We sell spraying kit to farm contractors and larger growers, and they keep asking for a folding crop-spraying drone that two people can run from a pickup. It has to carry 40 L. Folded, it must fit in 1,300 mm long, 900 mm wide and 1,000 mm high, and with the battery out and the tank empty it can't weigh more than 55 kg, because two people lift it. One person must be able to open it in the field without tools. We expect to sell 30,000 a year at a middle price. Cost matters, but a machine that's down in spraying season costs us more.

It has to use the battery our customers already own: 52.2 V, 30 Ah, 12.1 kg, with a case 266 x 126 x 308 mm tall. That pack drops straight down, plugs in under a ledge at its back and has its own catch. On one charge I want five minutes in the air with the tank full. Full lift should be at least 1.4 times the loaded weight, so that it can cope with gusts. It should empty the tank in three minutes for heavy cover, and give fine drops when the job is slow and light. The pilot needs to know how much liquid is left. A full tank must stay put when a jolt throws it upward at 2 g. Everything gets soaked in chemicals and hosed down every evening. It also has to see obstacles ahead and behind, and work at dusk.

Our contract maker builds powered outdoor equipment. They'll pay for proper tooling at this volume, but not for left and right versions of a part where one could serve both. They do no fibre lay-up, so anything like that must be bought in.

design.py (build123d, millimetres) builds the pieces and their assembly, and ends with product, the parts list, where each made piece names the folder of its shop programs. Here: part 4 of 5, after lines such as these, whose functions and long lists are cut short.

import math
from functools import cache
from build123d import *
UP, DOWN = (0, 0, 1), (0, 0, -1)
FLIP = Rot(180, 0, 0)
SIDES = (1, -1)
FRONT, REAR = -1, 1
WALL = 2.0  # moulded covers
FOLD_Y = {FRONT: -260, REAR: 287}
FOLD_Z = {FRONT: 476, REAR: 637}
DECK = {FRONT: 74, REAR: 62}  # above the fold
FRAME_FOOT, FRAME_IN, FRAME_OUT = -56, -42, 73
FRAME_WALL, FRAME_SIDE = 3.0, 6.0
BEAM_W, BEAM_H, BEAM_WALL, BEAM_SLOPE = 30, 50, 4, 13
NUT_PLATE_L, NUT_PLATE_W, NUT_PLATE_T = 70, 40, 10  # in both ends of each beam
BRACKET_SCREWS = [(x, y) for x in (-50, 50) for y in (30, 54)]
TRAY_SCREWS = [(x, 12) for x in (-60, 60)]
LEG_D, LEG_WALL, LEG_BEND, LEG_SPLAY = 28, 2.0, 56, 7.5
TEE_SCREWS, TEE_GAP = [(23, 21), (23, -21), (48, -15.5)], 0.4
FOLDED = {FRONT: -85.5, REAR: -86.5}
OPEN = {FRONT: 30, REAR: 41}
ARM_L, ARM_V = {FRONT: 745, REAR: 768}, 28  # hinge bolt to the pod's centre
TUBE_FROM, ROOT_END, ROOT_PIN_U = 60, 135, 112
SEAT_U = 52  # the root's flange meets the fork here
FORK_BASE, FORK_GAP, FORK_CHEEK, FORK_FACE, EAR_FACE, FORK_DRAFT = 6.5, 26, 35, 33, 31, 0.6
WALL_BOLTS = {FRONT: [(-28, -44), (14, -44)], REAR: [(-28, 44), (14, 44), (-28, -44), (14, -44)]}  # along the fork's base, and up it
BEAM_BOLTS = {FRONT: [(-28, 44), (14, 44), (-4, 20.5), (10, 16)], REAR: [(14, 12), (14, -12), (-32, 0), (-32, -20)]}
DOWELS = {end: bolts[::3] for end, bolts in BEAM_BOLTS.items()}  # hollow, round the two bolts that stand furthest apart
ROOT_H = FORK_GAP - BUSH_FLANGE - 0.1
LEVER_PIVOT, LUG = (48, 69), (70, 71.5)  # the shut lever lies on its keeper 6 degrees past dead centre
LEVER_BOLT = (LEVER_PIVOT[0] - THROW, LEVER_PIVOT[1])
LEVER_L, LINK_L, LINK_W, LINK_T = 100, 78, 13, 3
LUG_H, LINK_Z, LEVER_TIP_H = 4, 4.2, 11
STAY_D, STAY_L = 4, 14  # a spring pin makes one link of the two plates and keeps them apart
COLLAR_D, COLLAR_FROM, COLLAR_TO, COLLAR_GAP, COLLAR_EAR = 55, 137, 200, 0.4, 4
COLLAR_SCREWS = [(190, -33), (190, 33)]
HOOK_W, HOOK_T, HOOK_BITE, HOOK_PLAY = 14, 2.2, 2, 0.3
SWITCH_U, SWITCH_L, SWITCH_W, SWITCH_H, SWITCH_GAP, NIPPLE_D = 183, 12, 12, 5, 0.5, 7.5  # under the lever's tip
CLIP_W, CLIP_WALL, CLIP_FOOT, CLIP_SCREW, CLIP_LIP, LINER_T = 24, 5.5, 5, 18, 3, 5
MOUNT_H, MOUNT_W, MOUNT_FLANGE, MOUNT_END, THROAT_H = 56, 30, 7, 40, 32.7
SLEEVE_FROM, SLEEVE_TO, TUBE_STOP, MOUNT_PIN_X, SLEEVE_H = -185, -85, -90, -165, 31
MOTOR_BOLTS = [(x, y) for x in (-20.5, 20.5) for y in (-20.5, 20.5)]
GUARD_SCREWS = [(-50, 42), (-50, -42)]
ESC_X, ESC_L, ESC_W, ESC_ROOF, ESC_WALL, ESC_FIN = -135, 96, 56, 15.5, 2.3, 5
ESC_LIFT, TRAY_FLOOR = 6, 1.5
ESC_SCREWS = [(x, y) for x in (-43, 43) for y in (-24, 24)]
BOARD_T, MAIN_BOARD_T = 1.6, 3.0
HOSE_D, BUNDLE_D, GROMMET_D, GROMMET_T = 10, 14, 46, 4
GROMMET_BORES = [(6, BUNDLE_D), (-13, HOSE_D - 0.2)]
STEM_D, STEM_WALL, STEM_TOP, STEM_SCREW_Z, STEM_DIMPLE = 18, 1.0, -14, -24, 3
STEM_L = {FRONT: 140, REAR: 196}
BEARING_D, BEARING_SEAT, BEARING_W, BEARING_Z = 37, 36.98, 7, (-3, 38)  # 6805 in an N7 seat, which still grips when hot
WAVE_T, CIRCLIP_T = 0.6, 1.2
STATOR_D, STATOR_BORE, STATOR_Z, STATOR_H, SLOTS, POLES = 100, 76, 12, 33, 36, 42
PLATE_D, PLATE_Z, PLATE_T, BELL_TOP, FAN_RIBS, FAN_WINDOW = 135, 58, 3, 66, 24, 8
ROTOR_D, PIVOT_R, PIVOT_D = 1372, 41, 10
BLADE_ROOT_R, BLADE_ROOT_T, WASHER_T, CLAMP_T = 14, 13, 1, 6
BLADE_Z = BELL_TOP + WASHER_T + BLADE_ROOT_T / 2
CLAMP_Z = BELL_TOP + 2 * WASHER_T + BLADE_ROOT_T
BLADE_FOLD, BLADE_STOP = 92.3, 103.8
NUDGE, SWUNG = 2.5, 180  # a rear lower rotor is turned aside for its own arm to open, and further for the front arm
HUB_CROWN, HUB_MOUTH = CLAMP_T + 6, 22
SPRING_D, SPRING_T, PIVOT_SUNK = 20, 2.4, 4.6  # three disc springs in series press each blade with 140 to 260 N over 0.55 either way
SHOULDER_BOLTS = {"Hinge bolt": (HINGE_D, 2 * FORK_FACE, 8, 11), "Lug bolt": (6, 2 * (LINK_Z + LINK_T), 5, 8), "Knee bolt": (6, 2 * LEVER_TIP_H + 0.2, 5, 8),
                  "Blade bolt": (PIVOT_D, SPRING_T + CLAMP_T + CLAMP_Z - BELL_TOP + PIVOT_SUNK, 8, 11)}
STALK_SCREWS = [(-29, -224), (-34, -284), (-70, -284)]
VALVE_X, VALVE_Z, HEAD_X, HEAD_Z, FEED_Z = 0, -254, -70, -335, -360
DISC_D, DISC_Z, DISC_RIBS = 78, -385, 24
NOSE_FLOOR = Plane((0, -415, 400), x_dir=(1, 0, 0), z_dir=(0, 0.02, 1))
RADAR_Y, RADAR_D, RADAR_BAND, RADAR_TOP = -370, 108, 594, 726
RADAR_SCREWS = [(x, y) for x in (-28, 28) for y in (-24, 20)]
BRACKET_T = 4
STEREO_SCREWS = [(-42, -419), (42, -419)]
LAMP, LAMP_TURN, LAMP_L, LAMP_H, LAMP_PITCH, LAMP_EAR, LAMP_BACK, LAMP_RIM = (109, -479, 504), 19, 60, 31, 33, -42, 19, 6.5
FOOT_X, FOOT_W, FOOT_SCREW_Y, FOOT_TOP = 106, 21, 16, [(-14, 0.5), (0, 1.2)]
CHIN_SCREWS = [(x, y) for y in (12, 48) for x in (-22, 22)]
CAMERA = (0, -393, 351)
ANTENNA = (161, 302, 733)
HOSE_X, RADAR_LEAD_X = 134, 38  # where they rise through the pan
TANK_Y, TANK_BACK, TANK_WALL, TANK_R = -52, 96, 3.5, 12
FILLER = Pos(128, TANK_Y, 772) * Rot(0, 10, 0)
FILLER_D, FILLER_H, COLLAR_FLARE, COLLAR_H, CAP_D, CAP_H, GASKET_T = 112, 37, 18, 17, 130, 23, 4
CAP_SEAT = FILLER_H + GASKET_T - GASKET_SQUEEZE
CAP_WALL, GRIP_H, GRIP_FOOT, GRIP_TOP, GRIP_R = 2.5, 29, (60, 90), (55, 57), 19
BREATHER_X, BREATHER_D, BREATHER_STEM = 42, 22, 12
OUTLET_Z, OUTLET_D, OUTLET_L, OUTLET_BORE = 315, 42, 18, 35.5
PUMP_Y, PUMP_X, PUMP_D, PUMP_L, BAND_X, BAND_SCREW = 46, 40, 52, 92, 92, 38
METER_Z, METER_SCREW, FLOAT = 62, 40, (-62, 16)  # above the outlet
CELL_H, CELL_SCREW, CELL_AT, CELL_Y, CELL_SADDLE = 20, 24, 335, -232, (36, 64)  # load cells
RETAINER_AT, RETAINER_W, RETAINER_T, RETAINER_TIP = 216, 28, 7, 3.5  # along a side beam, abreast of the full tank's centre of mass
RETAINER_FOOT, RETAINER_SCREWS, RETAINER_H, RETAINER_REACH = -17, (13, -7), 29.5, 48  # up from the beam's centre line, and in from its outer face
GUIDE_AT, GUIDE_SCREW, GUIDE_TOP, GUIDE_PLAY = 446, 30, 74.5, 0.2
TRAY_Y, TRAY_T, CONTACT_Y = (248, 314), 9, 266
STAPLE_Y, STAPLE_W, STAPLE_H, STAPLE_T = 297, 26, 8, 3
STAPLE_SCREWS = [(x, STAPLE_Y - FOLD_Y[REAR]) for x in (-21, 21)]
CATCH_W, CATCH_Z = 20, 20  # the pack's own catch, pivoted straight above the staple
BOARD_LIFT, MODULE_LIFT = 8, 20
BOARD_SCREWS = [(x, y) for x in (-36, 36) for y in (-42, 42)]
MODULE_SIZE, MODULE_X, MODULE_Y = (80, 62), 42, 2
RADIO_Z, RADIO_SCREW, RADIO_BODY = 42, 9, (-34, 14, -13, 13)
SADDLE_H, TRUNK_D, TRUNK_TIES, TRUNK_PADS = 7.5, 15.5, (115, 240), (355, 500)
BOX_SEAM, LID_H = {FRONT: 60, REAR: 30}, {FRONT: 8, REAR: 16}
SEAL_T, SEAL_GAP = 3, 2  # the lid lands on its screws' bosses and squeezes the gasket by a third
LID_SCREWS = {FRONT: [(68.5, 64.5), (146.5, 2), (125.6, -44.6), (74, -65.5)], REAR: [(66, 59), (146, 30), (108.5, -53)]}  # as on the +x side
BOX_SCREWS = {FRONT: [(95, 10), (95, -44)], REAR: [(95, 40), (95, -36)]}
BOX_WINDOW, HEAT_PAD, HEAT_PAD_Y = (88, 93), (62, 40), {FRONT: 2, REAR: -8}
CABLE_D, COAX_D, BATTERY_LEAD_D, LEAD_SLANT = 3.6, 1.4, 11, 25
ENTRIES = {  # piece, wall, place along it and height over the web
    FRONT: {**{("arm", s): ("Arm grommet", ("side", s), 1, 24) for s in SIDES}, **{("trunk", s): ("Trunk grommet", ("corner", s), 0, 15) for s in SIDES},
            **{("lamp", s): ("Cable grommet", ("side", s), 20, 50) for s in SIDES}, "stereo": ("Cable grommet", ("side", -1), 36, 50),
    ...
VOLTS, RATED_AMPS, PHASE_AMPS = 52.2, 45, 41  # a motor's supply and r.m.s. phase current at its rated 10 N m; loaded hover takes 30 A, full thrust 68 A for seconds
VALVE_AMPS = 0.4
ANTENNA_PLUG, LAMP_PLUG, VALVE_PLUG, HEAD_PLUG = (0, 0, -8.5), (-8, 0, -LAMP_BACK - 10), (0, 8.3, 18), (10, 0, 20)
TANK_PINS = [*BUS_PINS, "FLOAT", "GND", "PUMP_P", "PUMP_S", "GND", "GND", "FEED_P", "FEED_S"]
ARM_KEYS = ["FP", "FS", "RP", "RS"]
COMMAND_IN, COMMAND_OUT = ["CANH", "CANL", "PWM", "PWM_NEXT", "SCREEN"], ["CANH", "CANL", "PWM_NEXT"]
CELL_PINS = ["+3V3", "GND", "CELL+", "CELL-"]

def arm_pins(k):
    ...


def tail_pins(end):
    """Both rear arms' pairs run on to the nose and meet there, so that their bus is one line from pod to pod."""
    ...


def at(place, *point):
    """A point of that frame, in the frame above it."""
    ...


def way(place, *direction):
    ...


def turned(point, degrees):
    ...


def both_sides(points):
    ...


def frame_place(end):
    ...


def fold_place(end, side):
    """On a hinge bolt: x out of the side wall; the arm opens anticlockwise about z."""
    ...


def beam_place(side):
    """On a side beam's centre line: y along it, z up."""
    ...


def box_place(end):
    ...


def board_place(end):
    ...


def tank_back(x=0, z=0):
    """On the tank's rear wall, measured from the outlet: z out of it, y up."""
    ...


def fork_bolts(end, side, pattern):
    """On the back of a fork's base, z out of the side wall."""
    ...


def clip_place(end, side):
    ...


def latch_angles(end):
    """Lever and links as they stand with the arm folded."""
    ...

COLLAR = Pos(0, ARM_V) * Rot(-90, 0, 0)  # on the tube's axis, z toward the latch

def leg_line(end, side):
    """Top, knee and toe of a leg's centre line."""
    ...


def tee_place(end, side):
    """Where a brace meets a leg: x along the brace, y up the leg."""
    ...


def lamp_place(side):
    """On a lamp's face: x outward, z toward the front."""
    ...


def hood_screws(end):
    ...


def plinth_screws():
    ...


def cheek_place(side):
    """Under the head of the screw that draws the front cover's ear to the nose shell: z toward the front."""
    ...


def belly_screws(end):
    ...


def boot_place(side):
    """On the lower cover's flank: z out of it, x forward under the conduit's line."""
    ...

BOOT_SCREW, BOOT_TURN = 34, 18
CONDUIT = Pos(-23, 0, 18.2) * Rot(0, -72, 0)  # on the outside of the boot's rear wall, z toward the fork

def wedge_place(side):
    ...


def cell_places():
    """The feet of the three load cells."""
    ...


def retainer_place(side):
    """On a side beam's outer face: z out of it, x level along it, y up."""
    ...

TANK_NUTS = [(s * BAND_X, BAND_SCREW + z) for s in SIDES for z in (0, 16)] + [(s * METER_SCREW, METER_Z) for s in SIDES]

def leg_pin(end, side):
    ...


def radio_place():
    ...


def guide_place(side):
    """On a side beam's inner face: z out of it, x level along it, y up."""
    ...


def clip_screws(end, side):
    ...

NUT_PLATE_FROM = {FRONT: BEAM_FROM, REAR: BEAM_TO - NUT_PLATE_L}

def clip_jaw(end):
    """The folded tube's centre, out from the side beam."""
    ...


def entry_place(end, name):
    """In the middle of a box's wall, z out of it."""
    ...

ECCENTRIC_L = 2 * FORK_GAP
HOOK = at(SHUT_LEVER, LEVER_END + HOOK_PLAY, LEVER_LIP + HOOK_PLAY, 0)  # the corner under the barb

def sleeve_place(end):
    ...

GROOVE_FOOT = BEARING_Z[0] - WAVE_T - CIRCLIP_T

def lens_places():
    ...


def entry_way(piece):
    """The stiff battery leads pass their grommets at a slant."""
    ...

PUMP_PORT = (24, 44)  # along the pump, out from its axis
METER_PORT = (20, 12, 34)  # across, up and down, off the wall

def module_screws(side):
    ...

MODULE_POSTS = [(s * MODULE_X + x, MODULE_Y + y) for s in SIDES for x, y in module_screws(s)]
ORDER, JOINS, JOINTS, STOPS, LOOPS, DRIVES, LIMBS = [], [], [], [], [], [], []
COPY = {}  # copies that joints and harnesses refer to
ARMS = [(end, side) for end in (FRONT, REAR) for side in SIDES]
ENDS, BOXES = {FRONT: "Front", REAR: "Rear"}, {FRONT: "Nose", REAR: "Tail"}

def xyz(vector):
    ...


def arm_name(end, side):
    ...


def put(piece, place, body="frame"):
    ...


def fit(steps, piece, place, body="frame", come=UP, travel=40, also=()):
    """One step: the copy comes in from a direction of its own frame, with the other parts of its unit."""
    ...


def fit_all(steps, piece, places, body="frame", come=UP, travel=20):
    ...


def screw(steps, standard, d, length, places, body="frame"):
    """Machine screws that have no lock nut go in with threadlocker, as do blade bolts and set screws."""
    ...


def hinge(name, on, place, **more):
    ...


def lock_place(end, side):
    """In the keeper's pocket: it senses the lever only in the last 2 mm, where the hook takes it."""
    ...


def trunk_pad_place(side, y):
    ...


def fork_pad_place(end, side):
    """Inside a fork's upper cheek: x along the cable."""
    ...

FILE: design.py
def lay_frame():
    fit(ORDER, "Front frame", frame_place(FRONT))
    for s, piece in zip(SIDES, ("Port beam", "Starboard beam")):
        steps = []
        COPY["beam", s] = fit(steps, piece, beam_place(s))
        for end, start in NUT_PLATE_FROM.items():
            seat = beam_place(s) * Pos(s * (BEAM_W / 2 - BEAM_WALL - NUT_PLATE_T / 2), start)
            JOINS.append([fit(steps, f"{ENDS[end]} nut plate", seat, come=(0, end, 0), travel=NUT_PLATE_L + 5), COPY["beam", s], "glue"])
        ORDER.extend([{"group": piece.lower(), "steps": steps}, {"put": ["@" + piece.lower()], "from": xyz(way(beam_place(s), 0, 1, 0)), "travel": 90}])
    fit(ORDER, "Rear frame", frame_place(REAR), travel=130)
    for end, s in ARMS:
        place = fold_place(end, s)
        dowels = fit_all(ORDER, "Hollow dowel", [p * Pos(0, 0, -FRAME_SIDE - BEAM_WALL) for p in fork_bolts(end, s, DOWELS[end])])
        JOINS.extend([dowel, f"{ENDS[end]} frame-1", "press"] for dowel in dowels)
        COPY["fork", end, s] = fit(ORDER, f"{ENDS[end]} fork", place, come=(1, 0, 0))
        screw(ORDER, "ISO4762", 6, 25, [p * Pos(0, 0, FORK_BASE) for p in fork_bolts(end, s, BEAM_BOLTS[end])])
        for row in sorted({z for _, z in WALL_BOLTS[end]}, reverse=True):
            spots = fork_bolts(end, s, [p for p in WALL_BOLTS[end] if p[1] == row])
            screw(ORDER, "ISO4762", 6, 22, [p * Pos(0, 0, FORK_BASE) for p in spots])
            nuts = [put("Lock nut M6", p * FLIP * Pos(0, 0, FRAME_SIDE)) for p in spots]
            ORDER.append({"put": nuts, "path": [xyz(way(place, -12, 0, 0)), [-s * 3, -end * 110, 0] if row > 0 else [0, -end * 20, -90]]})
        COPY["fork pad", end, s] = fit(ORDER, "Tie pad", fork_pad_place(end, s), come=(1, 0, 0), travel=80)
        JOINS.append([COPY["fork pad", end, s], COPY["fork", end, s], "glue"])
    for s, piece in zip(SIDES, ("Port hoop", "Starboard hoop")):
        COPY["hoop", s] = fit(ORDER, piece, Location(), come=DOWN, travel=70)
        for end in (FRONT, REAR):
            screw(ORDER, "ISO7380", 6, 12, [leg_pin(end, s)])
    for end, piece in ((FRONT, "Front brace"), (REAR, "Rear brace")):
        bases = [fit(ORDER, "Tee base", tee_place(end, s), come=DOWN) for s in SIDES[:1]]
        middle = tee_place(end, 1).position
        brace = fit(ORDER, piece, Pos(0, middle.Y, middle.Z), come=tuple(way(tee_place(end, 1), *UP)))
        bases.append(fit(ORDER, "Tee base", tee_place(end, -1), come=DOWN))
        for s, base in zip(SIDES, bases):
            cap = fit(ORDER, "Tee cap", tee_place(end, s))
            screw(ORDER, "TAPPING", 2.9, 13, [tee_place(end, s) * Pos(*p, 5) for p in TEE_SCREWS])
            JOINS.extend([half, tube, "clamp"] for half in (base, cap) for tube in (brace, COPY["hoop", s]))
    for end, s in ARMS:
        clip = fit(ORDER, f"{ENDS[end]} clip", clip_place(end, s), come=(1, 0, 0))
        screw(ORDER, "ISO7380", 4, 10, [p * Pos(0, 0, CLIP_FOOT) for p in clip_screws(end, s)])
        COPY["clip", end, s] = fit(ORDER, "Clip liner", clip_place(end, s) * Pos(clip_jaw(end), 0), come=(1, 0, 0))
        JOINS.append([COPY["clip", end, s], clip, "glue"])
    for s in SIDES:
        fit(ORDER, "Battery guide", guide_place(s))
        screw(ORDER, "ISO7380", 4, 8, [guide_place(s) * Pos(k * GUIDE_SCREW, 0, 3) for k in SIDES])
        for y in TRUNK_PADS:
            COPY["trunk pad", s, y] = fit(ORDER, "Tie pad", trunk_pad_place(s, y), travel=15)
            JOINS.append([COPY["trunk pad", s, y], COPY["beam", s], "glue"])
        fit(ORDER, "Cell wedge", wedge_place(s))
    for place, lengths in zip(cell_places(), ((12, 12), (16, 25), (16, 25))):
        fit(ORDER, "Load cell", place)
        for k, length in zip(SIDES, lengths):
            screw(ORDER, "ISO7380", 4, length, [place * Pos(0, k * CELL_SCREW, 4)])


def module_place(side):
    return board_place(FRONT) * Pos(side * MODULE_X, MODULE_Y, MAIN_BOARD_T + MODULE_LIFT)


def lay_boards():
    for end in (REAR, FRONT):
        fit_all(ORDER, "Short spacer", [board_place(end) * Pos(*p, -BOARD_LIFT) for p in BOARD_SCREWS])
        place, name, steps = box_place(end), BOXES[end].lower() + " box", []
        box = fit(steps, BOXES[end] + " box", place)
        for entry, (piece, *_) in ENTRIES[end].items():
            COPY["entry", end, entry] = fit(steps, piece, place * entry_place(end, entry), travel=10)
            JOINS.append([COPY["entry", end, entry], box, "snap"])
        ORDER.extend([{"group": name, "steps": steps}, {"put": ["@" + name], "from": xyz(way(place, *UP)), "travel": 40}])
        JOINS.append([box, f"{ENDS[end]} frame-1", "glue"])
        screw(ORDER, "ISO4762", 3, 8, [place * Pos(*p, WALL) for p in both_sides(BOX_SCREWS[end])])
        JOINS.append([fit(ORDER, "Heat pad", place * Pos(0, HEAT_PAD_Y[end])), f"{ENDS[end]} frame-1", "glue"])
    fit(ORDER, "Radio", radio_place())
    screw(ORDER, "ISO4762", 3, 8, [radio_place() * Pos(0, s * RADIO_SCREW, 2) for s in SIDES])
    fit(ORDER, "Power board", board_place(REAR))
    stack = []
    fit(stack, "Distribution board", board_place(FRONT))
    for s, piece in zip(SIDES, ("Long spacer", "Damping spacer")):  # the flight controller stands on rubber
        fit_all(stack, piece, [board_place(FRONT) * Pos(*p, MAIN_BOARD_T) for p in MODULE_POSTS if p[0] * s > 0])
    screw(stack, "ISO4762", 3, 8, [board_place(FRONT) * Pos(*p) * FLIP for p in MODULE_POSTS])
    ORDER.extend([{"group": "nose board", "steps": stack}, {"put": ["@nose board"], "from": xyz(way(board_place(FRONT), *UP)), "travel": 40}])
    for end in (REAR, FRONT):
        COPY["board screws", end] = screw(ORDER, "ISO4762", 3, 8, [board_place(end) * Pos(*p, MAIN_BOARD_T) for p in BOARD_SCREWS])
    for s, piece in zip(SIDES, ("Spray board", "Avionics board")):
        fit(ORDER, piece, module_place(s))
        screw(ORDER, "ISO4762", 3, 8, [module_place(s) * Pos(*p, BOARD_T) for p in module_screws(s)])
    deck = Pos(0, 0, FOLD_Z[REAR] + DECK[REAR])
    fit(ORDER, "Battery socket", deck, also=[put("Battery blades", deck)])
    screw(ORDER, "ISO7380", 4, 12, [deck * Pos(x, FOLD_Y[REAR] + y, 4) for x, y in TRAY_SCREWS])
    fit(ORDER, "Battery staple", deck * Pos(0, STAPLE_Y, TRAY_T))
    screw(ORDER, "ISO7380", 4, 20, [deck * Pos(x, STAPLE_Y, TRAY_T + 2) for x, _ in STAPLE_SCREWS])
    under = frame_place(REAR) * Pos(0, 30, FRAME_FOOT)
    fit(ORDER, "Rear radar", under, come=DOWN)
    screw(ORDER, "ISO7380", 4, 12, [under * Pos(s * BOARD_SCREWS[0][0], 0, -3) * FLIP for s in SIDES])


def arm_place(end, side):
    return fold_place(end, side) * Rot(0, 0, FOLDED[end])


def upright(end, side):
    return Location() if end * side > 0 else FLIP


def pod_place(end, side):
    return arm_place(end, side) * Pos(ARM_L[end], ARM_V) * upright(end, side) * sleeve_place(end).inverse()


def grommet_place(end, side):
    return pod_place(end, side) * sleeve_place(end) * Pos(TUBE_STOP, 0) * Rot(0, 90, 0)


def motor_place(end, side, deck):
    return pod_place(end, side) * (Location() if deck > 0 else FLIP) * Pos(0, 0, MOUNT_H)


def controller_place(end, side, deck):
    """Each motor's controller lies on the mount's flank that is +y in that motor's frame."""
    return pod_place(end, side) * sleeve_place(end) * Rot(-90 * deck, 0, 0) * Pos(ESC_X, 0, MOUNT_W + ESC_LIFT)


def rotor_name(end, side, deck):
    return f"{arm_name(end, side)} {'upper' if deck > 0 else 'lower'} rotor"


def lay_motor(steps, end, side, deck):
    """Built, balanced and run on the bench, then screwed on from inside the mount."""
    place, arm, rotor = motor_place(end, side, deck), arm_name(end, side) + " arm", rotor_name(end, side, deck)
    motor, turning, up = [], [], xyz(way(place, *UP))
    hub = fit(motor, "Stator hub", place, arm)
    COPY["winding", end, side, deck] = put("Stator winding", place, arm)
    core = fit(motor, "Stator core", place, arm, also=[COPY["winding", end, side, deck]])
    JOINS.append([core, hub, "glue"])
    inner = []
    for z, come in zip(BEARING_Z, (DOWN, UP)):
        inner.append(put("Bearing inner ring", place * Pos(0, 0, z), rotor))
        JOINS.append([fit(motor, "Bearing outer ring", place * Pos(0, 0, z), arm, come, 20, inner[-1:]), hub, "press"])
    bell = fit(turning, "Rotor bell", place * Rot(0, 0, 90), rotor)
    shaft = fit(turning, "Rotor shaft", place, rotor, travel=80)
    ring = fit(turning, "Magnet ring", place, rotor, DOWN, 70)
    JOINS.extend([[shaft, bell, "press"], [ring, bell, "glue"]])
    JOINS.extend([r, shaft, "press"] for r in inner)  # a push fit, which lets the wave washer preload the bearings
    motor.extend([{"group": rotor + " bell", "steps": turning}, {"put": [f"@{rotor} bell"], "from": up, "travel": 65}])
    for piece, z in (("Wave washer", BEARING_Z[0] - WAVE_T), ("Circlip", GROOVE_FOOT)):
        fit(motor, piece, place * Pos(0, 0, z), rotor, DOWN, 10)
    JOINS.append([*motor[-1]["put"], shaft, "snap"])
    steps.extend([{"group": rotor + " motor", "steps": motor}, {"put": [f"@{rotor} motor"], "from": up, "travel": 25}])
    for s in SIDES:  # two through each open flank
        screw(steps, "ISO4762", 5, 20, [place * Pos(x, y, 0.28 - MOUNT_FLANGE) * FLIP for x, y in MOTOR_BOLTS if y * s > 0], arm)
        steps[-1] = {"put": steps[-1]["put"], "path": [xyz(way(place, 0, 0, -22)), xyz(way(place, 0, s * 2 * MOUNT_W, 0))]}
    hinge(rotor, arm, place)
    DRIVES.append({"joint": rotor, "by": [core, ring], "rated": 10, "peak": 17, "speed": 15000})


def lay_blades(steps, end, side, deck):
    place, rotor = motor_place(end, side, deck), rotor_name(end, side, deck)
    pivots = [place * Pos(0, deck * s * PIVOT_R) for s in SIDES]
    fit_all(steps, "Blade washer", [p * Pos(0, 0, BELL_TOP) for p in pivots], rotor)
    hand, blades = end * side * deck, {}
    for s in SIDES[:: -hand * deck]:  # the blade nearer the motor goes on first
        seat = pod_place(end, side) * Pos(0, s * PIVOT_R, deck * (MOUNT_H + BLADE_Z)) * Rot(0, 0, s * (90 + BLADE_FOLD))
        blades[s] = fit(steps, "Blade ccw" if hand > 0 else "Blade cw", seat, f"{rotor} blade {'ab'[s < 0]}", (0, 0, deck)), seat
    washers = fit_all(steps, "Blade washer", [p * Pos(0, 0, CLAMP_Z - WASHER_T) for p in pivots], rotor)
    clamp = fit(steps, "Blade clamp", place * Pos(0, 0, CLAMP_Z) * Rot(0, 0, 90), rotor, travel=100)
    fit_all(steps, "Disc spring", [p * Pos(0, 0, CLAMP_Z + CLAMP_T) for p in pivots], rotor)
    fit_all(steps, "Blade bolt", [p * Pos(0, 0, CLAMP_Z + CLAMP_T + SPRING_T) for p in pivots], rotor, travel=37)
    if deck > 0:
        JOINS.append([fit(steps, "Hub plug", place * Pos(0, 0, CLAMP_Z + HUB_CROWN), rotor), clamp, "snap"])
    for s, washer in zip(SIDES, washers):
        name, (blade, seat) = f"{rotor} blade {'ab'[s < 0]}", blades[s]
        spread = {arm_name(e, side) + " arm": OPEN[e] - FOLDED[e] for e in (REAR, FRONT)}
        hinge(name, rotor, seat * (FLIP if s > 0 else Location()), range=[0, BLADE_FOLD + BLADE_STOP], holds_by=[washer, blade], after=spread)
        STOPS.append({"joint": name, "at": BLADE_FOLD + BLADE_STOP, "between": [blade, clamp]})


def lay_atomizer(steps, side, stem):
    pod, arm, disc = pod_place(REAR, side), arm_name(REAR, side) + " arm", arm_name(REAR, side) + " disc"
    neck = fit(steps, "Stalk neck", pod, arm, DOWN, 70)
    shell = fit(steps, "Stalk shell", pod, arm, (0, -1, 0))
    valve = COPY["valve", side] = fit(steps, "Valve", pod * Pos(VALVE_X, 0, VALVE_Z), arm, (0, 1, 0))
    axis = pod * Pos(HEAD_X, 0, DISC_Z)
    shaft = put("Atomizer shaft", axis, disc)
    motor = COPY["atomizer", side] = fit(steps, "Atomizer motor", pod * Pos(HEAD_X, 0, HEAD_Z), arm, (0, 1, 0), 50, [shaft])
    cover = fit(steps, "Stalk cover", pod, arm, (0, 1, 0))
    screw(steps, "TAPPING", 2.9, 13, [pod * Pos(x, 3, z) * Rot(-90, 0, 0) for x, z in STALK_SCREWS], arm)
    hose = put("Feed hose", pod, arm)
    steps.append({"put": [hose], "in_place": "threaded"})
    fit(steps, "Spray disc", axis, disc, DOWN, 20)
    fit(steps, "Lock nut M4", axis * FLIP, disc, travel=10)
    JOINS.extend([[neck, stem, "press"], [hose, valve, "press"], [hose, motor, "press"], *([half, held, "clamp"] for half in (shell, cover) for held in (neck, valve, motor))])
    hinge(disc, arm, axis)
    DRIVES.append({"joint": disc, "by": [motor, shaft], "rated": 0.06, "peak": 0.12, "speed": 90000})


def lay_arm(end, side):
    name, place, pod, steps = arm_name(end, side), arm_place(end, side), pod_place(end, side), []
    arm, lever, link = name + " arm", name + " lever", name + " link"
    root = COPY["root", end, side] = fit(steps, "Arm root", place, arm)
    for turn in (Location(), FLIP):
        JOINS.append([fit(steps, "Hinge bush", place * turn * Pos(0, 0, ROOT_H), arm, travel=20), root, "press"])
    tube, head = fit(steps, f"{ENDS[end]} tube", place, arm, (1, 0, 0), 90), []
    mount = fit(head, f"{ENDS[end]} mount", pod, arm)
    grommet = COPY["grommet", end, side] = fit(head, "Tube grommet", grommet_place(end, side), arm, DOWN, 110)
    steps.extend([{"group": name + " mount", "steps": head}, {"put": [f"@{name} mount"], "from": xyz(way(place, 1, 0, 0)), "travel": 110}])
    JOINS.extend([[tube, root, "glue"], [tube, mount, "glue"], [grommet, mount, "glue"]])
    for turn in (Location(), FLIP):
        for spot in (place * Pos(ROOT_PIN_U, ARM_V), pod * sleeve_place(end) * Pos(MOUNT_PIN_X, 0)):
            screw(steps, "ISO7380", 5, 8, [spot * turn * Pos(0, 0, SLEEVE_H)], arm)
    collar, keeper = fit(steps, "Arm collar", place * COLLAR, arm, DOWN), fit(steps, "Latch keeper", place * COLLAR, arm)
    screw(steps, "TAPPING", 2.9, 13, [place * COLLAR * Pos(*p, COLLAR_EAR) for p in COLLAR_SCREWS], arm)
    JOINS.extend([half, tube, "clamp"] for half in (collar, keeper))
    root_of_hook = place * COLLAR * Pos(HOOK.X + HOOK_T / 2, 0, COLLAR_D / 2)
    LIMBS.append({"name": name + " hook", "of": keeper, "box": [[HOOK.X - HOOK_BITE - 1, -HOOK_W, COLLAR_D / 2 + 0.5], [COLLAR_TO, HOOK_W, HOOK.Z + 11]],
                  "at": xyz(root_of_hook.position), "axis": xyz(way(root_of_hook, 0, 1, 0)), "range": [0, 7]})
    for deck in SIDES:
        lay_motor(steps, end, side, deck)
    foot = pod * Pos(0, 0, STEM_TOP - STEM_L[end])
    stem = fit(steps, "Aerial stem" if end == FRONT else "Atomizer stem", foot, arm, DOWN, 125)
    fit(steps, "Set screw", pod * Pos(STEM_D / 2 + 7.75, 0, STEM_SCREW_Z) * Rot(0, 90, 0), arm)
    for deck in SIDES:
        seat, potted, group = controller_place(end, side, deck), [], rotor_name(end, side, deck) + " controller"
        tray = fit(potted, "Controller tray", seat * Pos(0, 0, -ESC_LIFT), arm)
        board = COPY["controller", end, side, deck] = fit(potted, "Controller board", seat, arm)
        seat *= Pos(0, 0, BOARD_T)
        case = fit(potted, "Controller case", seat, arm)
        lens = fit(potted, "Status lens", seat * Pos(-ESC_L / 2 - 2, 0) * Rot(0, -88, 0) * Pos(7.2, 0), arm)
        JOINS.extend([[board, tray, "glue"], [board, case, "glue"], [lens, case, "glue"]])  # potted on both sides in heat-conducting silicone
        steps.extend([{"group": group, "steps": potted}, {"put": ["@" + group], "from": xyz(way(seat, *UP)), "travel": 30}])
        screw(steps, "ISO4762", 3, 30, [seat * Pos(*p, ESC_ROOF) for p in ESC_SCREWS], arm)
    COPY["lock", end, side] = fit(steps, "Lock switch", lock_place(end, side), arm)
    JOINS.append([COPY["lock", end, side], keeper, "glue"])  # which also pots its solder pins
    guard = fit(steps, "Pod guard", pod, arm, (1, 0, 0), 90)
    for turn in (Location(), FLIP):
        JOINS.append([fit(steps, "Guard cheek", pod * turn, arm, (0, 1, 0), 80), guard, "press"])
        screw(steps, "ISO7380", 4, 10, [pod * turn * Pos(x, MOUNT_W + WALL, z) * Rot(-90, 0, 0) for x, z in GUARD_SCREWS], arm)
    for deck in SIDES:
        lay_blades(steps, end, side, deck)
    if end == REAR:
        lay_atomizer(steps, side, stem)
    else:
        COPY["aerial", side] = fit(steps, "Aerial", foot, arm, DOWN)
        JOINS.append([COPY["aerial", side], stem, "glue"])
    fold, fork, up, sweep_angle = fold_place(end, side), COPY["fork", end, side], upright(end, side), OPEN[end] - FOLDED[end]
    ORDER.extend([{"group": arm, "steps": steps}, {"put": ["@" + arm], "from": xyz(way(fold, 1, 0, 0)), "travel": 250}])

    def bolt(piece, spot, body):
        _, grip, size, length = SHOULDER_BOLTS[piece]
        fit(ORDER, piece, spot * up * Pos(0, 0, grip / 2), body, travel=grip + length + 2)
        fit(ORDER, f"Lock nut M{size}", spot * up * FLIP * Pos(0, 0, grip / 2), body, travel=length + 1)

    bolt("Hinge bolt", fold, "frame")
    lever_angle, link_angle = latch_angles(end)
    pivot = fold * Pos(*turned(LEVER_PIVOT, OPEN[end])) * Rot(0, 0, lever_angle)
    knee, lug = pivot * Pos(LEVER_L, 0) * Rot(0, 0, link_angle - lever_angle), place * Pos(*LUG)
    pair = []
    stay = fit(pair, "Link pin", knee * Pos(LINK_L / 2, 0, -STAY_L / 2), link)
    for turn in (Location(), FLIP):
        JOINS.append([stay, fit(pair, "Latch link", knee * turn * Pos(0, 0, LINK_Z), link, travel=10), "press"])
    ORDER.extend([{"group": link, "steps": pair}, {"put": ["@" + link], "from": xyz(way(place, 0, 1, 0)), "travel": 40}])
    bolt("Lug bolt", lug, link)
    opened, handle = fold * Rot(0, 0, OPEN[end]), []
    fit(handle, "Latch lever", pivot, lever)
    fit(handle, "Latch eccentric", opened * Pos(*LEVER_PIVOT), travel=ECCENTRIC_L + 2)
    ORDER.extend([{"group": lever, "steps": handle}, {"put": ["@" + lever], "from": xyz(way(pivot, 0, 1, 0)), "travel": 40}])
    screw(ORDER, "ISO7380", 6, 70, [opened * Pos(*LEVER_BOLT) * up * Pos(0, 0, EAR_FACE)])
    fit(ORDER, "Lock nut M6", opened * Pos(*LEVER_BOLT) * up * FLIP * Pos(0, 0, EAR_FACE), travel=11)
    bolt("Knee bolt", knee, lever)
    first = {rotor_name(REAR, side, -1): -side * NUDGE}
    if end == FRONT:
        first = {arm_name(REAR, side) + " arm": OPEN[REAR] - FOLDED[REAR], rotor_name(REAR, side, -1): -side * SWUNG}
    # the clip holds the folded arm; the open arm is held by the lever, which a hand presses on past dead centre and under its hook
    hinge(arm, "frame", fold, range=[0, sweep_angle], holds_by=[COPY["clip", end, side], keeper], after=first)
    hinge(lever, "frame", pivot)
    hinge(link, lever, knee)
    LOOPS.append({"between": [link, arm], "at": xyz(lug.position), "axis": xyz(way(fold, *UP))})
    STOPS.extend([{"joint": arm, "at": sweep_angle, "between": [root, fork]}, {"joint": arm, "at": 0, "between": [collar, COPY["clip", end, side]]}])


def lay_lid(end):
    """After the wires are in; the box is then leak-tested through its vent's hole."""
    place, word = box_place(end), BOXES[end]
    JOINS.append([fit(ORDER, word + " gasket", place * Pos(0, 0, BOX_SEAM[end]), travel=10), word + " box-1", "glue"])
    ORDER.append({"put": [put(word + " lid", place)], "path": [xyz(way(place, 0, 0, 10)), [0, 0, 150]]})
    screw(ORDER, "TAPPING", 2.9, 13, [place * Pos(*p, BOX_SEAM[end] + SEAL_GAP + WALL) for p in both_sides(LID_SCREWS[end])])
    ORDER[-1]["travel"] = 80

def lay_covers():
    chin, floor = [], NOSE_FLOOR.location
    fit(chin, "Lower cover", Location())
    fit(chin, "Chin camera", floor, come=DOWN)
    camera = put("Pilot camera", Pos(*CAMERA), "camera tilt")
    yoke = fit(chin, "Gimbal yoke", floor, come=DOWN, also=[camera])
    screw(chin, "ISO7380", 4, 10, [floor * Pos(*p, WALL) for p in CHIN_SCREWS])
    hinge("camera tilt", "frame", Pos(*CAMERA) * Rot(0, 90, 0), range=[0, 90])
    DRIVES.append({"joint": "camera tilt", "by": [yoke, camera], "rated": 0.03, "peak": 0.06, "speed": 90})
    ORDER.extend([{"group": "chin", "steps": chin}, {"put": ["@chin"], "from": DOWN, "travel": 110}])
    screw(ORDER, "ISO7380", 4, 10, [Pos(p) * FLIP * Pos(0, 0, WALL) for p in belly_screws(FRONT)])
    for s in SIDES:
        conduit = fit(ORDER, "Conduit", boot_place(s) * CONDUIT, come=DOWN, travel=12)
        JOINS.append([fit(ORDER, "Cable boot", boot_place(s), come=tuple(way(CONDUIT, 1, 0, 0)), travel=35), conduit, "snap"])
        screw(ORDER, "ISO7380", 4, 10, [boot_place(s) * Pos(BOOT_SCREW, 0, WALL)])
        fit(ORDER, "Lock nut M4", boot_place(s) * Pos(BOOT_SCREW, 0, -WALL) * FLIP, travel=8)
    lay_lid(FRONT)
    deck, head = Pos(0, 0, FOLD_Z[FRONT] + DECK[FRONT]), []
    fit(head, "Radar bracket", deck)
    radar = fit(head, "Front radar", deck * Pos(0, RADAR_Y, BRACKET_T))
    screw(head, "ISO7380", 4, 12, [deck * Pos(x, RADAR_Y + y) * FLIP for x, y in RADAR_SCREWS])
    JOINS.append([fit(head, "Radome", Pos(0, RADAR_Y, RADAR_BAND), travel=130), radar, "glue"])
    fit(head, "Stereo camera", Location(), come=DOWN)
    screw(head, "ISO4762", 3, 10, [deck * Pos(*p, BRACKET_T) for p in STEREO_SCREWS])
    ORDER.extend([{"group": "radar head", "steps": head}, {"put": ["@radar head"], "from": UP, "travel": 50}])
    screw(ORDER, "ISO7380", 4, 12, [deck * Pos(x, FOLD_Y[FRONT] - y, BRACKET_T) for x, y in BRACKET_SCREWS])
    fit(ORDER, "Nose shell", Location(), travel=250)
    screw(ORDER, "ISO7380", 4, 10, [Pos(p) * Pos(0, 0, WALL) for p in hood_screws(FRONT)])
    screw(ORDER, "ISO7380", 4, 8, [Pos(p) * Pos(0, 0, WALL) for p in plinth_screws()])
    face = []
    fit(face, "Front cover", Location())
    for s in SIDES:
        fit(face, "Lamp", lamp_place(s), come=DOWN, travel=60, also=[put("Lamp lens", lamp_place(s) * p) for p in lens_places()])
        screw(face, "TAPPING", 3.5, 9.5, [lamp_place(s) * Pos(LAMP_EAR, 0, -LAMP_BACK - 3) * FLIP])
    ORDER.extend([{"group": "face", "steps": face}, {"put": ["@face"], "from": xyz(way(floor, 0, -1, 0)), "travel": 60}])
    screw(ORDER, "TAPPING", 3.5, 9.5, [floor * Pos(s * FOOT_X, FOOT_SCREW_Y, -2.4) * FLIP for s in SIDES])
    screw(ORDER, "TAPPING", 2.9, 13, [cheek_place(s) for s in SIDES])
    lay_lid(REAR)
    tail = []
    fit(tail, "Tail shell", Location())
    for s in SIDES:
        fit(tail, "Antenna", Pos(s * ANTENNA[0], *ANTENNA[1:]))
        fit(tail, "Antenna nut", Pos(s * ANTENNA[0], *ANTENNA[1:]) * FLIP * Pos(0, 0, WALL))
    ORDER.extend([{"group": "tail", "steps": tail}, {"put": ["@tail"], "from": UP, "travel": 60}])
    screw(ORDER, "ISO7380", 4, 10, [Pos(p) * Pos(0, 0, WALL) for p in hood_screws(REAR)])
    fit(ORDER, "Tail pan", Location(), come=(0, 1, 0), travel=90)
    screw(ORDER, "ISO7380", 4, 10, [Pos(p) * FLIP * Pos(0, 0, WALL) for p in belly_screws(REAR)])


def pump_place(side):
    return Plane((side * PUMP_X, TANK_BACK + PUMP_Y, OUTLET_Z), x_dir=(0, 1, 0), z_dir=(side, 0, 0)).location


def lay_tank():
    steps = []
    tank = fit(steps, "Tank", Location())
    JOINS.extend([nut, tank, "crimp"] for nut in fit_all(steps, "Rivet nut", [tank_back(*p) for p in TANK_NUTS]))
    JOINS.append([fit(steps, "Float switch", tank_back(*FLOAT), travel=70), tank, "snap"])
    fit(steps, "Flow meter", tank_back(0, METER_Z))
    screw(steps, "ISO7380", 4, 12, [tank_back(*p) * Pos(0, 0, 5) for p in TANK_NUTS[4:]])
    seal = fit(steps, "Outlet seal", tank_back() * Pos(0, 0, OUTLET_L / 2), travel=15)
    strainer, pickup = fit(steps, "Strainer", tank_back()), put("Pick-up hose", tank_back())
    steps.append({"put": [pickup], "in_place": "threaded"})
    JOINS.extend([[seal, tank, "press"], [seal, strainer, "press"], [pickup, strainer, "press"]])  # the inlet's nut squeezes the ring by a fifth
    for s in SIDES:
        name = arm_name(REAR, s).split()[1] + " pump"
        impeller = put("Impeller", pump_place(s), name)
        pump = COPY["pump", s] = fit(steps, "Pump", pump_place(s), also=[impeller])
        fit(steps, "Pump band", tank_back(s * BAND_X), come=(-s, 0, 0), travel=80)
        screw(steps, "ISO7380", 4, 12, [tank_back(*p) * Pos(0, 0, 5) for p in TANK_NUTS[:4] if p[0] * s > 0])
        hinge(name, "frame", pump_place(s))
        DRIVES.append({"joint": name, "by": [pump, impeller], "rated": 0.1, "peak": 0.2, "speed": 54000})
    seat, axis, lid = FILLER * Pos(0, 0, CAP_SEAT), xyz(way(FILLER, *UP)), []
    cap = fit(lid, "Filler cap", seat)
    fit(lid, "Cap gasket", seat * Pos(0, 0, -GASKET_T), come=DOWN)
    JOINS.extend([valve, cap, "snap"] for valve in fit_all(lid, "Breather valve", [seat * Pos(s * BREATHER_X, 0, CAP_WALL) for s in SIDES]))
    JOINS.append([cap, tank, "snap"])  # lugs hold it on, and detents keep it from turning back
    steps.extend([{"group": "cap", "steps": lid}, {"put": ["@cap"], "from": axis, "travel": 40, "turn": {"at": xyz(seat.position), "axis": axis, "angle": 45}}])
    ORDER.extend([{"group": "tank", "steps": steps}, {"put": ["@tank"], "from": UP, "travel": 520}])
    JOINS.extend([tank, f"Load cell-{k}", "rests"] for k in (1, 2, 3))  # it drops in: sump and steps lie 1 to 2 mm from the saddles, and 6 off the frame
    for s in SIDES:  # a retainer comes down ahead of the shoulder, slides back under it, and goes in over the beam
        place = retainer_place(s)
        ORDER.append({"put": [put("Tank retainer", place)], "path": [xyz(way(place, 0, 0, 35)), [0, -127, 0], [0, 0, 120]]})
        screw(ORDER, "ISO7380", 4, 12, [place * Pos(0, y, RETAINER_T) for y in RETAINER_SCREWS])
    pivot = Pos(0, STAPLE_Y, FOLD_Z[REAR] + DECK[REAR] + TRAY_T + CATCH_Z)
    catch = put("Battery catch", pivot, "battery catch")
    battery = fit(ORDER, "Battery", Location(), travel=380, also=[catch])
    hinge("battery catch", "frame", pivot * Rot(0, -90, 0), range=[0, 22], holds_by=[battery, catch])
    STOPS.append({"joint": "battery catch", "at": 0, "between": [catch, "Battery staple-1"]})
    JOINS.extend([battery, under, "rests"] for under in ("Battery guide-1", "Battery guide-2", "Battery socket-1"))


def lay_all():
    lay_frame()
    lay_boards()
    for end, side in ARMS:
        lay_arm(end, side)
    lay_covers()
    lay_tank()


# ---------------------------------------------------------------- wiring
#
# Rails    VBAT 52.2 V, 240 A in loaded hover, wired for 360 A: pack (fuse, precharge, switch) - battery leads - power board - two trunks - distribution board
#          each rotor's feed has a 70 A fuse; FEED_P, FEED_S (pumps) and HEAD_P, HEAD_S (discs) have 3 A each
#          +12V_FC (flight controller), +12V_SENSE and +12V_WORK: a 100 V converter each on the distribution board; every unit has its own fuse
#          +3V3: a regulator on each board that has a microcontroller
# Rotors   eight controller boards; the front four and the rear four have a CAN bus of their own, ended in the pods, and each a standby throttle pulse
# Pumps    drivers built in; supply and speed signal from the spray board by the port trunk and the tank leads
# Discs    drivers built in; HEAD and the speed signal by the rear arm harnesses
# Valves   low-side switches on the spray board, by the starboard trunk and the rear arm harnesses
# Sensors  radars, depth cameras, gimbal, radio, satellite receivers, pack and spray board share the third bus; the pilot's video goes to the radio by coax;
#          lock switches go to the avionics board, which also switches the lamps; load cells, flow meter and float go to the spray board
# Sealing  the four central boards and all their plugs lie in two gasketed boxes, which cables leave by grommets; the units outside have potted leads or sealed plugs
# Stop     the pack's switch cuts every rail; in flight the remote's stop command disarms the controllers

FREE_LENGTHS = {  # of each harness's stretches, in the order of its runs
    "Port trunk": [75, 262, 130, 120, 150, 215, 18, 175, 100, 110, 290],
    "Starboard trunk": [75, 262, 130, 120, 150, 215, 18, 175, 195, 135, 110],
    "Front port arm": [110, 100, 728, 265, 44, 90, 44, 95, 135, 255, 215],
    "Front starboard arm": [110, 100, 728, 265, 44, 90, 44, 95, 135, 65, 215],
    "Rear port arm": [110, 100, 731, 262, 43, 90, 43, 95, 135, 415, 330],
    "Rear starboard arm": [110, 100, 731, 262, 43, 90, 43, 95, 135, 410, 330],
    "Phase leads": [120], "Pod link": [100], "Spray hose": [345, 988, 325], "Pump hose": [270], "Pump lead": [65], "Float lead": [85], "Spray link": [70], "Avionics link": [70],
    "Battery lead": [67, 35], "Gauge lead": [90, 75], "Rear radar lead": [130, 62], "Radio lead": [110], "Video lead": [28, 165], "Load cell lead": [95, 175],
    "Radar lead": [115, 155], "Stereo camera lead": [90, 100], "Chin camera lead": [75, 32], "Gimbal lead": [67, 27], "Port lamp lead": [230, 105], "Starboard lamp lead": [80, 105],
    "Port antenna lead": [125, 145], "Starboard antenna lead": [125, 145],
}
COLOURS = {"GND": "black", "VBAT": "red", "FEED": "red", "HEAD": "red", "+12V": "orange", "+3V3": "red", "CANH": "yellow", "CANL": "green", "CELL+": "green", "U": "blue", "V": "yellow"}


def spot(place, *point):
    return [round(v, 2) for v in at(place, *point)]


def spots(place, *points):
    return [spot(place, *p) for p in points]


def sided(side, *points):
    return [[side * x, y, z] for x, y, z in points]


def on_board(board, ref, **more):
    return {"board": board if board[-1].isdigit() else board + " board-1", "ref": ref, **more}


def on_unit(copy, by, place, point, out, row, **more):
    return {"on": copy, "by": by, "at": spot(place, *point), "out": xyz(way(place, *out)), "row": xyz(way(place, *row)), **more}


def held(how, copy, place, point, along, **more):
    return {how: copy, "at": spot(place, *point), "along": xyz(way(place, *along)), **more}


def paired(nets, far_nets):
    return [a if a == b else f"{a}>{b}" for a, b in zip(nets, far_nets)]


def wires(nets, start, end, size, amps, first=1, last=1):
    """Pin by pin, from those first pins on; supplies and their returns carry the current."""
    loaded = lambda net: net.startswith(("+", "GND", "VBAT", "FEED", "HEAD", "LAMP")) and net != "VBAT_SENSE" or len(net) == 1
    current = lambda net: VALVE_AMPS if net.startswith("VALVE") else amps if loaded(net) else 0.02
    colour = lambda net: COLOURS.get(net.split(">")[0].split("_")[0], "white")
    return [[net, f"{start}.{first + k}", f"{end}.{last + k}", f"{size} {colour(net)}", current(net)] for k, net in enumerate(nets) if net]


def screened(nets, start, end, first=1, last=1):
    """Two twisted pairs and the screen's drain wire."""
    cores = [[net, str(first + k), str(last + k), colour, 0.02] for k, (net, colour) in enumerate(zip(nets, ("yellow", "green", "white", "blue", "black")))]
    return {"kind": "5x0.08 screened twisted-pair flex cable", "d": 3, "from": start, "to": end, "cores": cores}


def harness(name, after, ends, runs, cores=(), holds=None, cables=(), kind=None):
    lengths, laid = iter(FREE_LENGTHS.get(kind or name, ())), []
    for run in runs:
        run = run if isinstance(run, dict) else {"via": run}
        via = [item for stop in run["via"][:-1] for item in ([stop, next(lengths, 0)] if isinstance(stop, str) else [stop])]
        laid.append({**run, "via": [*via, run["via"][-1]]})
    return {"name": name, "after": after, "ends": ends, "holds": holds or {}, "runs": laid, "wires": list(cores), "cables": list(cables)}


def braided(*via):
    return {"via": list(via), "cover": "braid"}


def sleeved(*via):
    return {"via": list(via), "cover": "sleeve"}


def entry_hold(end, name, **more):
    return held("by", COPY["entry", end, name], box_place(end) * entry_place(end, name), (0, 0, 0), entry_way(ENTRIES[end][name][0]), **more)


def jacketed(nets, start, end, amps):
    """A round jacket, on which a grommet seals."""
    cores = [[net, a.split(".")[1], b.split(".")[1], colour.strip(), current] for net, a, b, colour, current in wires(nets, start, end, "", amps)]
    return {"kind": f"{len(nets)}x0.14 PUR cable", "d": CABLE_D, "from": start, "to": end, "cores": cores}


def fork_hold(end, side):
    return held("tie", COPY["fork pad", end, side], fork_pad_place(end, side), (0, 0, SADDLE_H + BUNDLE_D / 2), (1, 0, 0), after=f"@{arm_name(end, side)} arm")


def through_fold(end, side, lift, last, *tie):
    """Round the frame's corner to the fork, round the hinge, into the root and along the tube, which takes up the slack of the open arm."""
    up, corner = end * side, [(-46, 83), (-27, 68)] if end == FRONT else [(-58, 80), (-38, 60)]
    first, second, third = spots(fold_place(end, side), *((x, y, up * lift) for x, y in [*corner, (22, 7)]))
    return [first, second, *tie, third, *spots(arm_place(end, side), (SEAT_U, ARM_V, up * lift), (350, ARM_V + lift, 0), (ARM_L[end] - 130, ARM_V, up * last))]


def bullets(end, side, deck, ref):
    """Angled 5.5 mm sockets stand in the board's holes and reach out of the potting, so that controller and motor each come off alone."""
    return on_board(COPY["controller", end, side, deck], ref, by="bullet", mm2=6, out=xyz(way(controller_place(end, side, deck), 1, 0, 0)))


def arm_harness(end, side):
    name, pod, up = arm_name(end, side), pod_place(end, side), end * side
    board, later, near = "Power" if end == REAR else "Distribution", {"after": f"@{name} arm"}, up < 0
    pins = arm_pins(ARM_KEYS[ARMS.index((end, side))])
    ends = {"signal": on_board(board, "J8" if near else "J9", fitted_in_place=True, keyed="by its length", **later),
            "lock": on_unit(COPY["lock", end, side], "solder", lock_place(end, side), (0, 0, 0), DOWN, (1, 0, 0), pitch=1.2),
            "command": on_board(COPY["controller", end, side, 1], "J3", keyed="by a label")}
    holds = {"box": entry_hold(end, ("arm", side), **later), "fork": fork_hold(end, side),
             "pod": held("by", COPY["grommet", end, side], grommet_place(end, side), (GROMMET_BORES[0][0], 0, GROMMET_T / 2), UP)}
    to_lock = [spot(fold_place(end, side), 28, 12, up * 9), *spots(arm_place(end, side), (SEAT_U, ARM_V + 13, up * 5), (SWITCH_U - 16, ARM_V + 10, 0))]
    runs = [["signal", *spots(board_place(end), (-up * 72, 36, 27), (-up * 100, 14, 22)), "box"], braided("box", *through_fold(end, side, 9, -6, "fork"), "pod"), sleeved("fork", *to_lock, "lock")]
    cores, cables = wires(pins[5:8], "signal", "lock", "AWG26 silicone", 0.02, 6), [screened(paired(pins, COMMAND_IN), "signal", "command")]
    for n, deck in enumerate(SIDES):
        plug, pads, ref = f"feed {n + 1}", f"controller {n + 1}", f"J{n + (2 if near else 4)}"
        ends[plug] = on_board(board, ref, fitted_in_place=True, keyed="either socket serves", **later)
        ends[pads] = bullets(end, side, deck, "J1")
        runs += [[plug, "box"], ["pod", *spots(controller_place(end, side, deck), (76, 6 * deck, -24), (82, 9, -8), (70, 10, 3)), pads]]
        cores += [*wires([f"VBAT_{ref}>VBAT"], plug, pads, "AWG10 silicone", RATED_AMPS, 2, 1), *wires(["GND>RETURN"], plug, pads, "AWG10 silicone", RATED_AMPS, 1, 2)]
    runs.append(["pod", *spots(controller_place(end, side, 1), (66, 0, -31), (72, 0, -17), (65, 3, -4)), "command"])
    into_stem = lambda x, y, short=25: spots(pod, (-45, 0, 0), (x - 10, y, 2), (x, y, STEM_TOP - 8), (x, y, STEM_TOP - STEM_L[end] + short))
    if end == REAR:
        ends["head"] = on_unit(COPY["atomizer", side], "JST XH 3", pod * Pos(HEAD_X, 0, HEAD_Z), HEAD_PLUG, UP, (0, 1, 0), fitted_in_place=True)
        ends["valve"] = on_unit(COPY["valve", side], "JST PH 2", pod * Pos(VALVE_X, 0, VALVE_Z), VALVE_PLUG, UP, (1, 0, 0), fitted_in_place=True)
        runs += [["pod", *into_stem(-6, 0), *spots(pod, (-9, 0, -218), (-30, 0, -245), (-52, 0, -285)), "head"], ["pod", *into_stem(-4, 5), "valve"]]
        cores += wires(pins[8:10], "signal", "valve", "AWG26 silicone", VALVE_AMPS, 9)
        cores += wires(pins[10:12], "signal", "head", "AWG24 silicone", 2.3, 11) + wires(pins[13:], "signal", "head", "AWG24 silicone", 2.3, 14, 3)
    else:
        ends["radio"] = on_unit("Radio-1", "U.FL", radio_place(), (-5 + 15 * side, 9, 10), UP, (0, 1, 0) if side > 0 else (1, 0, 0), exit=[1, 0, 0] if side > 0 else DOWN, keyed="by its length", **later)
        ends["aerial"] = on_unit(COPY["aerial", side], "SMA", pod, (0, 0, STEM_TOP - STEM_L[end] + 16), UP, (1, 0, 0))
        over = [(-70, 52, 6), (0, 53, 6), (70, 52, 6), (105, 26, 10)] if side > 0 else [(-114, 26, 8), (-120, 8, 16)]
        runs += [["radio", *spots(board_place(end), *over), "box"], ["pod", *into_stem(0, 0, 60), "aerial"]]
        cables.append({"kind": "coax", "d": COAX_D, "from": "radio", "to": "aerial"})
    return harness(name.capitalize() + " arm", f"@{rotor_name(end, side, -1)} controller", ends, runs, cores, holds, cables)


def phase_leads(end, side, deck):
    motor, name = motor_place(end, side, deck), rotor_name(end, side, deck)
    ends = {"pads": bullets(end, side, deck, "J2"), "coils": on_unit(COPY["winding", end, side, deck], "lead", motor, (0, 44, STATOR_Z - 5), DOWN, (1, 0, 0), pitch=5.5)}
    run = ["pads", *spots(motor, (-60, 39, -45), (-15, 43, -32)), "coils"]
    return harness(name.capitalize(), f"@{name} controller", ends, [run], wires("UVW", "pads", "coils", "AWG10 silicone", PHASE_AMPS), kind="Phase leads")


def pod_link(end, side):
    """Takes the bus and the second pulse on to the lower rotor's controller, through the mount."""
    ends = {"a": on_board(COPY["controller", end, side, 1], "J4"), "b": on_board(COPY["controller", end, side, -1], "J3")}
    run = {"via": ["a", *spots(controller_place(end, side, 1), (58, 2, -12), (57, 19, -27), (57, 19, -45), (58, 2, -60)), "b"], "cover": "twisted"}
    cores = wires(paired(COMMAND_OUT, COMMAND_IN), "a", "b", "AWG28 silicone", 0.02)
    return harness(arm_name(end, side).capitalize() + " pod link", f"@{rotor_name(end, side, -1)} controller", ends, [run], cores, kind="Pod link")


def hose(name, after, ends, runs, holds=None, kind=None):
    return harness(name, after, ends, runs, (), holds, [{"kind": "black PU hose", "d": HOSE_D, "from": "in", "to": "out"}], kind)


def meter_port(side, row, **more):
    return on_unit("Flow meter-1", "fitting", tank_back(0, METER_Z), (-side * METER_PORT[0], row * METER_PORT[1], METER_PORT[2]), UP, (1, 0, 0), **more)


def spray_lines(side):
    """The spray hose slides freely through the fold, so that it keeps a wide bend in the open arm."""
    word, pod, meter, later = arm_name(REAR, side).split()[1].capitalize(), pod_place(REAR, side), tank_back(0, METER_Z), {"after": "@tank"}
    _, knee, toe = leg_line(REAR, side)
    leg = Plane(knee + (toe - knee).normalized() * 85, x_dir=(toe - knee).cross(Vector(0, side, 0)), z_dir=knee - toe).location
    ends = {"in": meter_port(side, 1, **later), "out": on_unit(COPY["valve", side], "fitting", pod, (VALVE_X, 0, VALVE_Z + 26), UP, (1, 0, 0))}
    holds = {"leg": held("tie", COPY["hoop", side], leg, (-(LEG_D + HOSE_D) / 2, 0, 0), UP, after=f"@{arm_name(REAR, side)} arm"),
             "pod": held("by", COPY["grommet", REAR, side], grommet_place(REAR, side), (GROMMET_BORES[1][0], 0, GROMMET_T / 2), UP)}
    run = ["in", *sided(side, (40, 240, 390), (130, 340, 410)), "leg", *sided(side, (134, 364, 545), (HOSE_X, 376, 582), (152, 380, 614)), *through_fold(REAR, side, -10, 13), "pod", *spots(pod, (-45, 0, 23), (-12, 0, 12), (1, 0, -25), (1, 0, -200)), "out"]
    yield hose(word + " spray hose", COPY["valve", side], ends, [run], holds, "Spray hose")
    ends = {"in": on_unit(COPY["pump", side], "fitting", pump_place(side), (PUMP_PORT[1], 0, PUMP_PORT[0]), (1, 0, 0), UP), "out": meter_port(side, -1)}
    yield hose(word + " pump hose", "@cap", ends, [["in", *sided(side, (70, 222, 310), (48, 258, 338), (22, 215, 367)), "out"]], kind="Pump hose")
    ends = {"box": on_unit("Flow meter-1", "lead", meter, (-side * 32, -15, 22), (-side, 0, 0), UP, pitch=1.6), "pump": on_unit(COPY["pump", side], "lead", pump_place(side), (0, side * PUMP_D / 2, 38), (0, side, 0), (1, 0, 0), pitch=1.6)}
    yield harness(word + " pump lead", "@cap", ends, [sleeved("box", "pump")], wires(TANK_PINS[6 + (side < 0) :: 2], "box", "pump", "AWG22", 2.3), kind="Pump lead")


def trunk(side):
    """Runs under a side beam from box to box, with that side's load cell; the tank's feed goes along to port, the tail link to starboard."""
    nose, tail, n, threaded = box_place(FRONT), box_place(REAR), int(side < 0), {"fitted_in_place": True, "keyed": "by its length"}
    cell = cell_places()[n + 1]
    ends = {"nose": on_board("Distribution", f"J{6 + n}", out=xyz(way(nose, side * 0.65, 0.35, 0.67))), "tail": on_board("Power", f"J{7 - n}", out=DOWN),
            "scale": on_board("Spray", f"J{4 + n}", **threaded), "cell": on_unit(f"Load cell-{n + 2}", "lead", cell, (side * 13, 0, 7), (side, 0, 0), (0, 1, 0))}
    ties = {f"tie {i}": held("tie", COPY["beam", side], beam_place(side), (0, y, -(BEAM_H + TRUNK_D) / 2), (0, 1, 0)) for i, y in enumerate(TRUNK_TIES, 1)}
    ties |= {f"tie {i}": held("tie", COPY["trunk pad", side, y], trunk_pad_place(side, y), (0, 0, SADDLE_H + TRUNK_D / 2), (1, 0, 0)) for i, y in enumerate(TRUNK_PADS, 3)}
    holds = {"nose box": entry_hold(FRONT, ("trunk", side)), **ties, "tail box": entry_hold(REAR, ("trunk", side))}
    runs = [["nose", *spots(nose, *sided(side, (78, -32, 24), (98, -28, 20))), "nose box"], braided("nose box", *sided(side, (132, -342, 426), (130, -325, 411), (135, -285, 423), (155, -220, 478)), *ties),
            braided("tie 4", *sided(side, (125, 302, 580), (80, 335, 556), (60, 364, 556)), "tail box"), ["tail box", "tail"], ["tie 2", *spots(cell, (side * 16, -20, -55), (side * 32, 0, -15)), "cell"],
            ["scale", *spots(nose, *([(78, -18, 58), (94, -20, 38)] if side > 0 else [(20, -36, 56), (0, -50, 40), (-50, -48, 42), (-92, -30, 28)])), "nose box"]]
    cores, cables = wires(["VBAT", "GND"], "tail", "nose", "16 mm2 silicone", 2 * RATED_AMPS), [jacketed(CELL_PINS, "scale", "cell", 0.01)]
    if side > 0:
        ends |= {"spray": on_board("Spray", "J2", **threaded), "tank": on_unit("Flow meter-1", "push-pull 12", tank_back(0, METER_Z), (-32, 11, 19), (-1, 0, 0), UP, amps=4, mm2=0.34, after="@tank")}
        runs += [["spray", *spots(nose, (58, -32, 54), (92, -28, 36)), "nose box"], sleeved("tie 3", [156, 150, 535], [150, 150, 430], "tank")]
        cores += wires(TANK_PINS[:6], "spray", "tank", "AWG26", 0.1) + wires(TANK_PINS[6:], "spray", "tank", "AWG22", 2.3, 7, 7)
    else:
        link = paired(tail_pins(FRONT), tail_pins(REAR))
        ends |= {"nose link": on_board("Distribution", "J10", **threaded), "tail link": on_board("Power", "J10", **threaded)}
        runs += [["nose link", *spots(nose, (-30, -44, 38), (-70, -38, 40), (-98, -28, 26)), "nose box"], ["tail box", *spots(tail, (58, -25, 24), (48, -10, 32), (27, -18, 38)), "tail link"]]
        cores += wires(link[15:], "nose link", "tail link", "AWG24", 1.5, 16, 16)
        cables += [screened(link[k:], "nose link", "tail link", k + 1, k + 1) for k in (0, 5, 10)]
    return harness(("Port", "Starboard")[n] + " trunk", "Rear radar-1", ends, runs, cores, holds, cables)
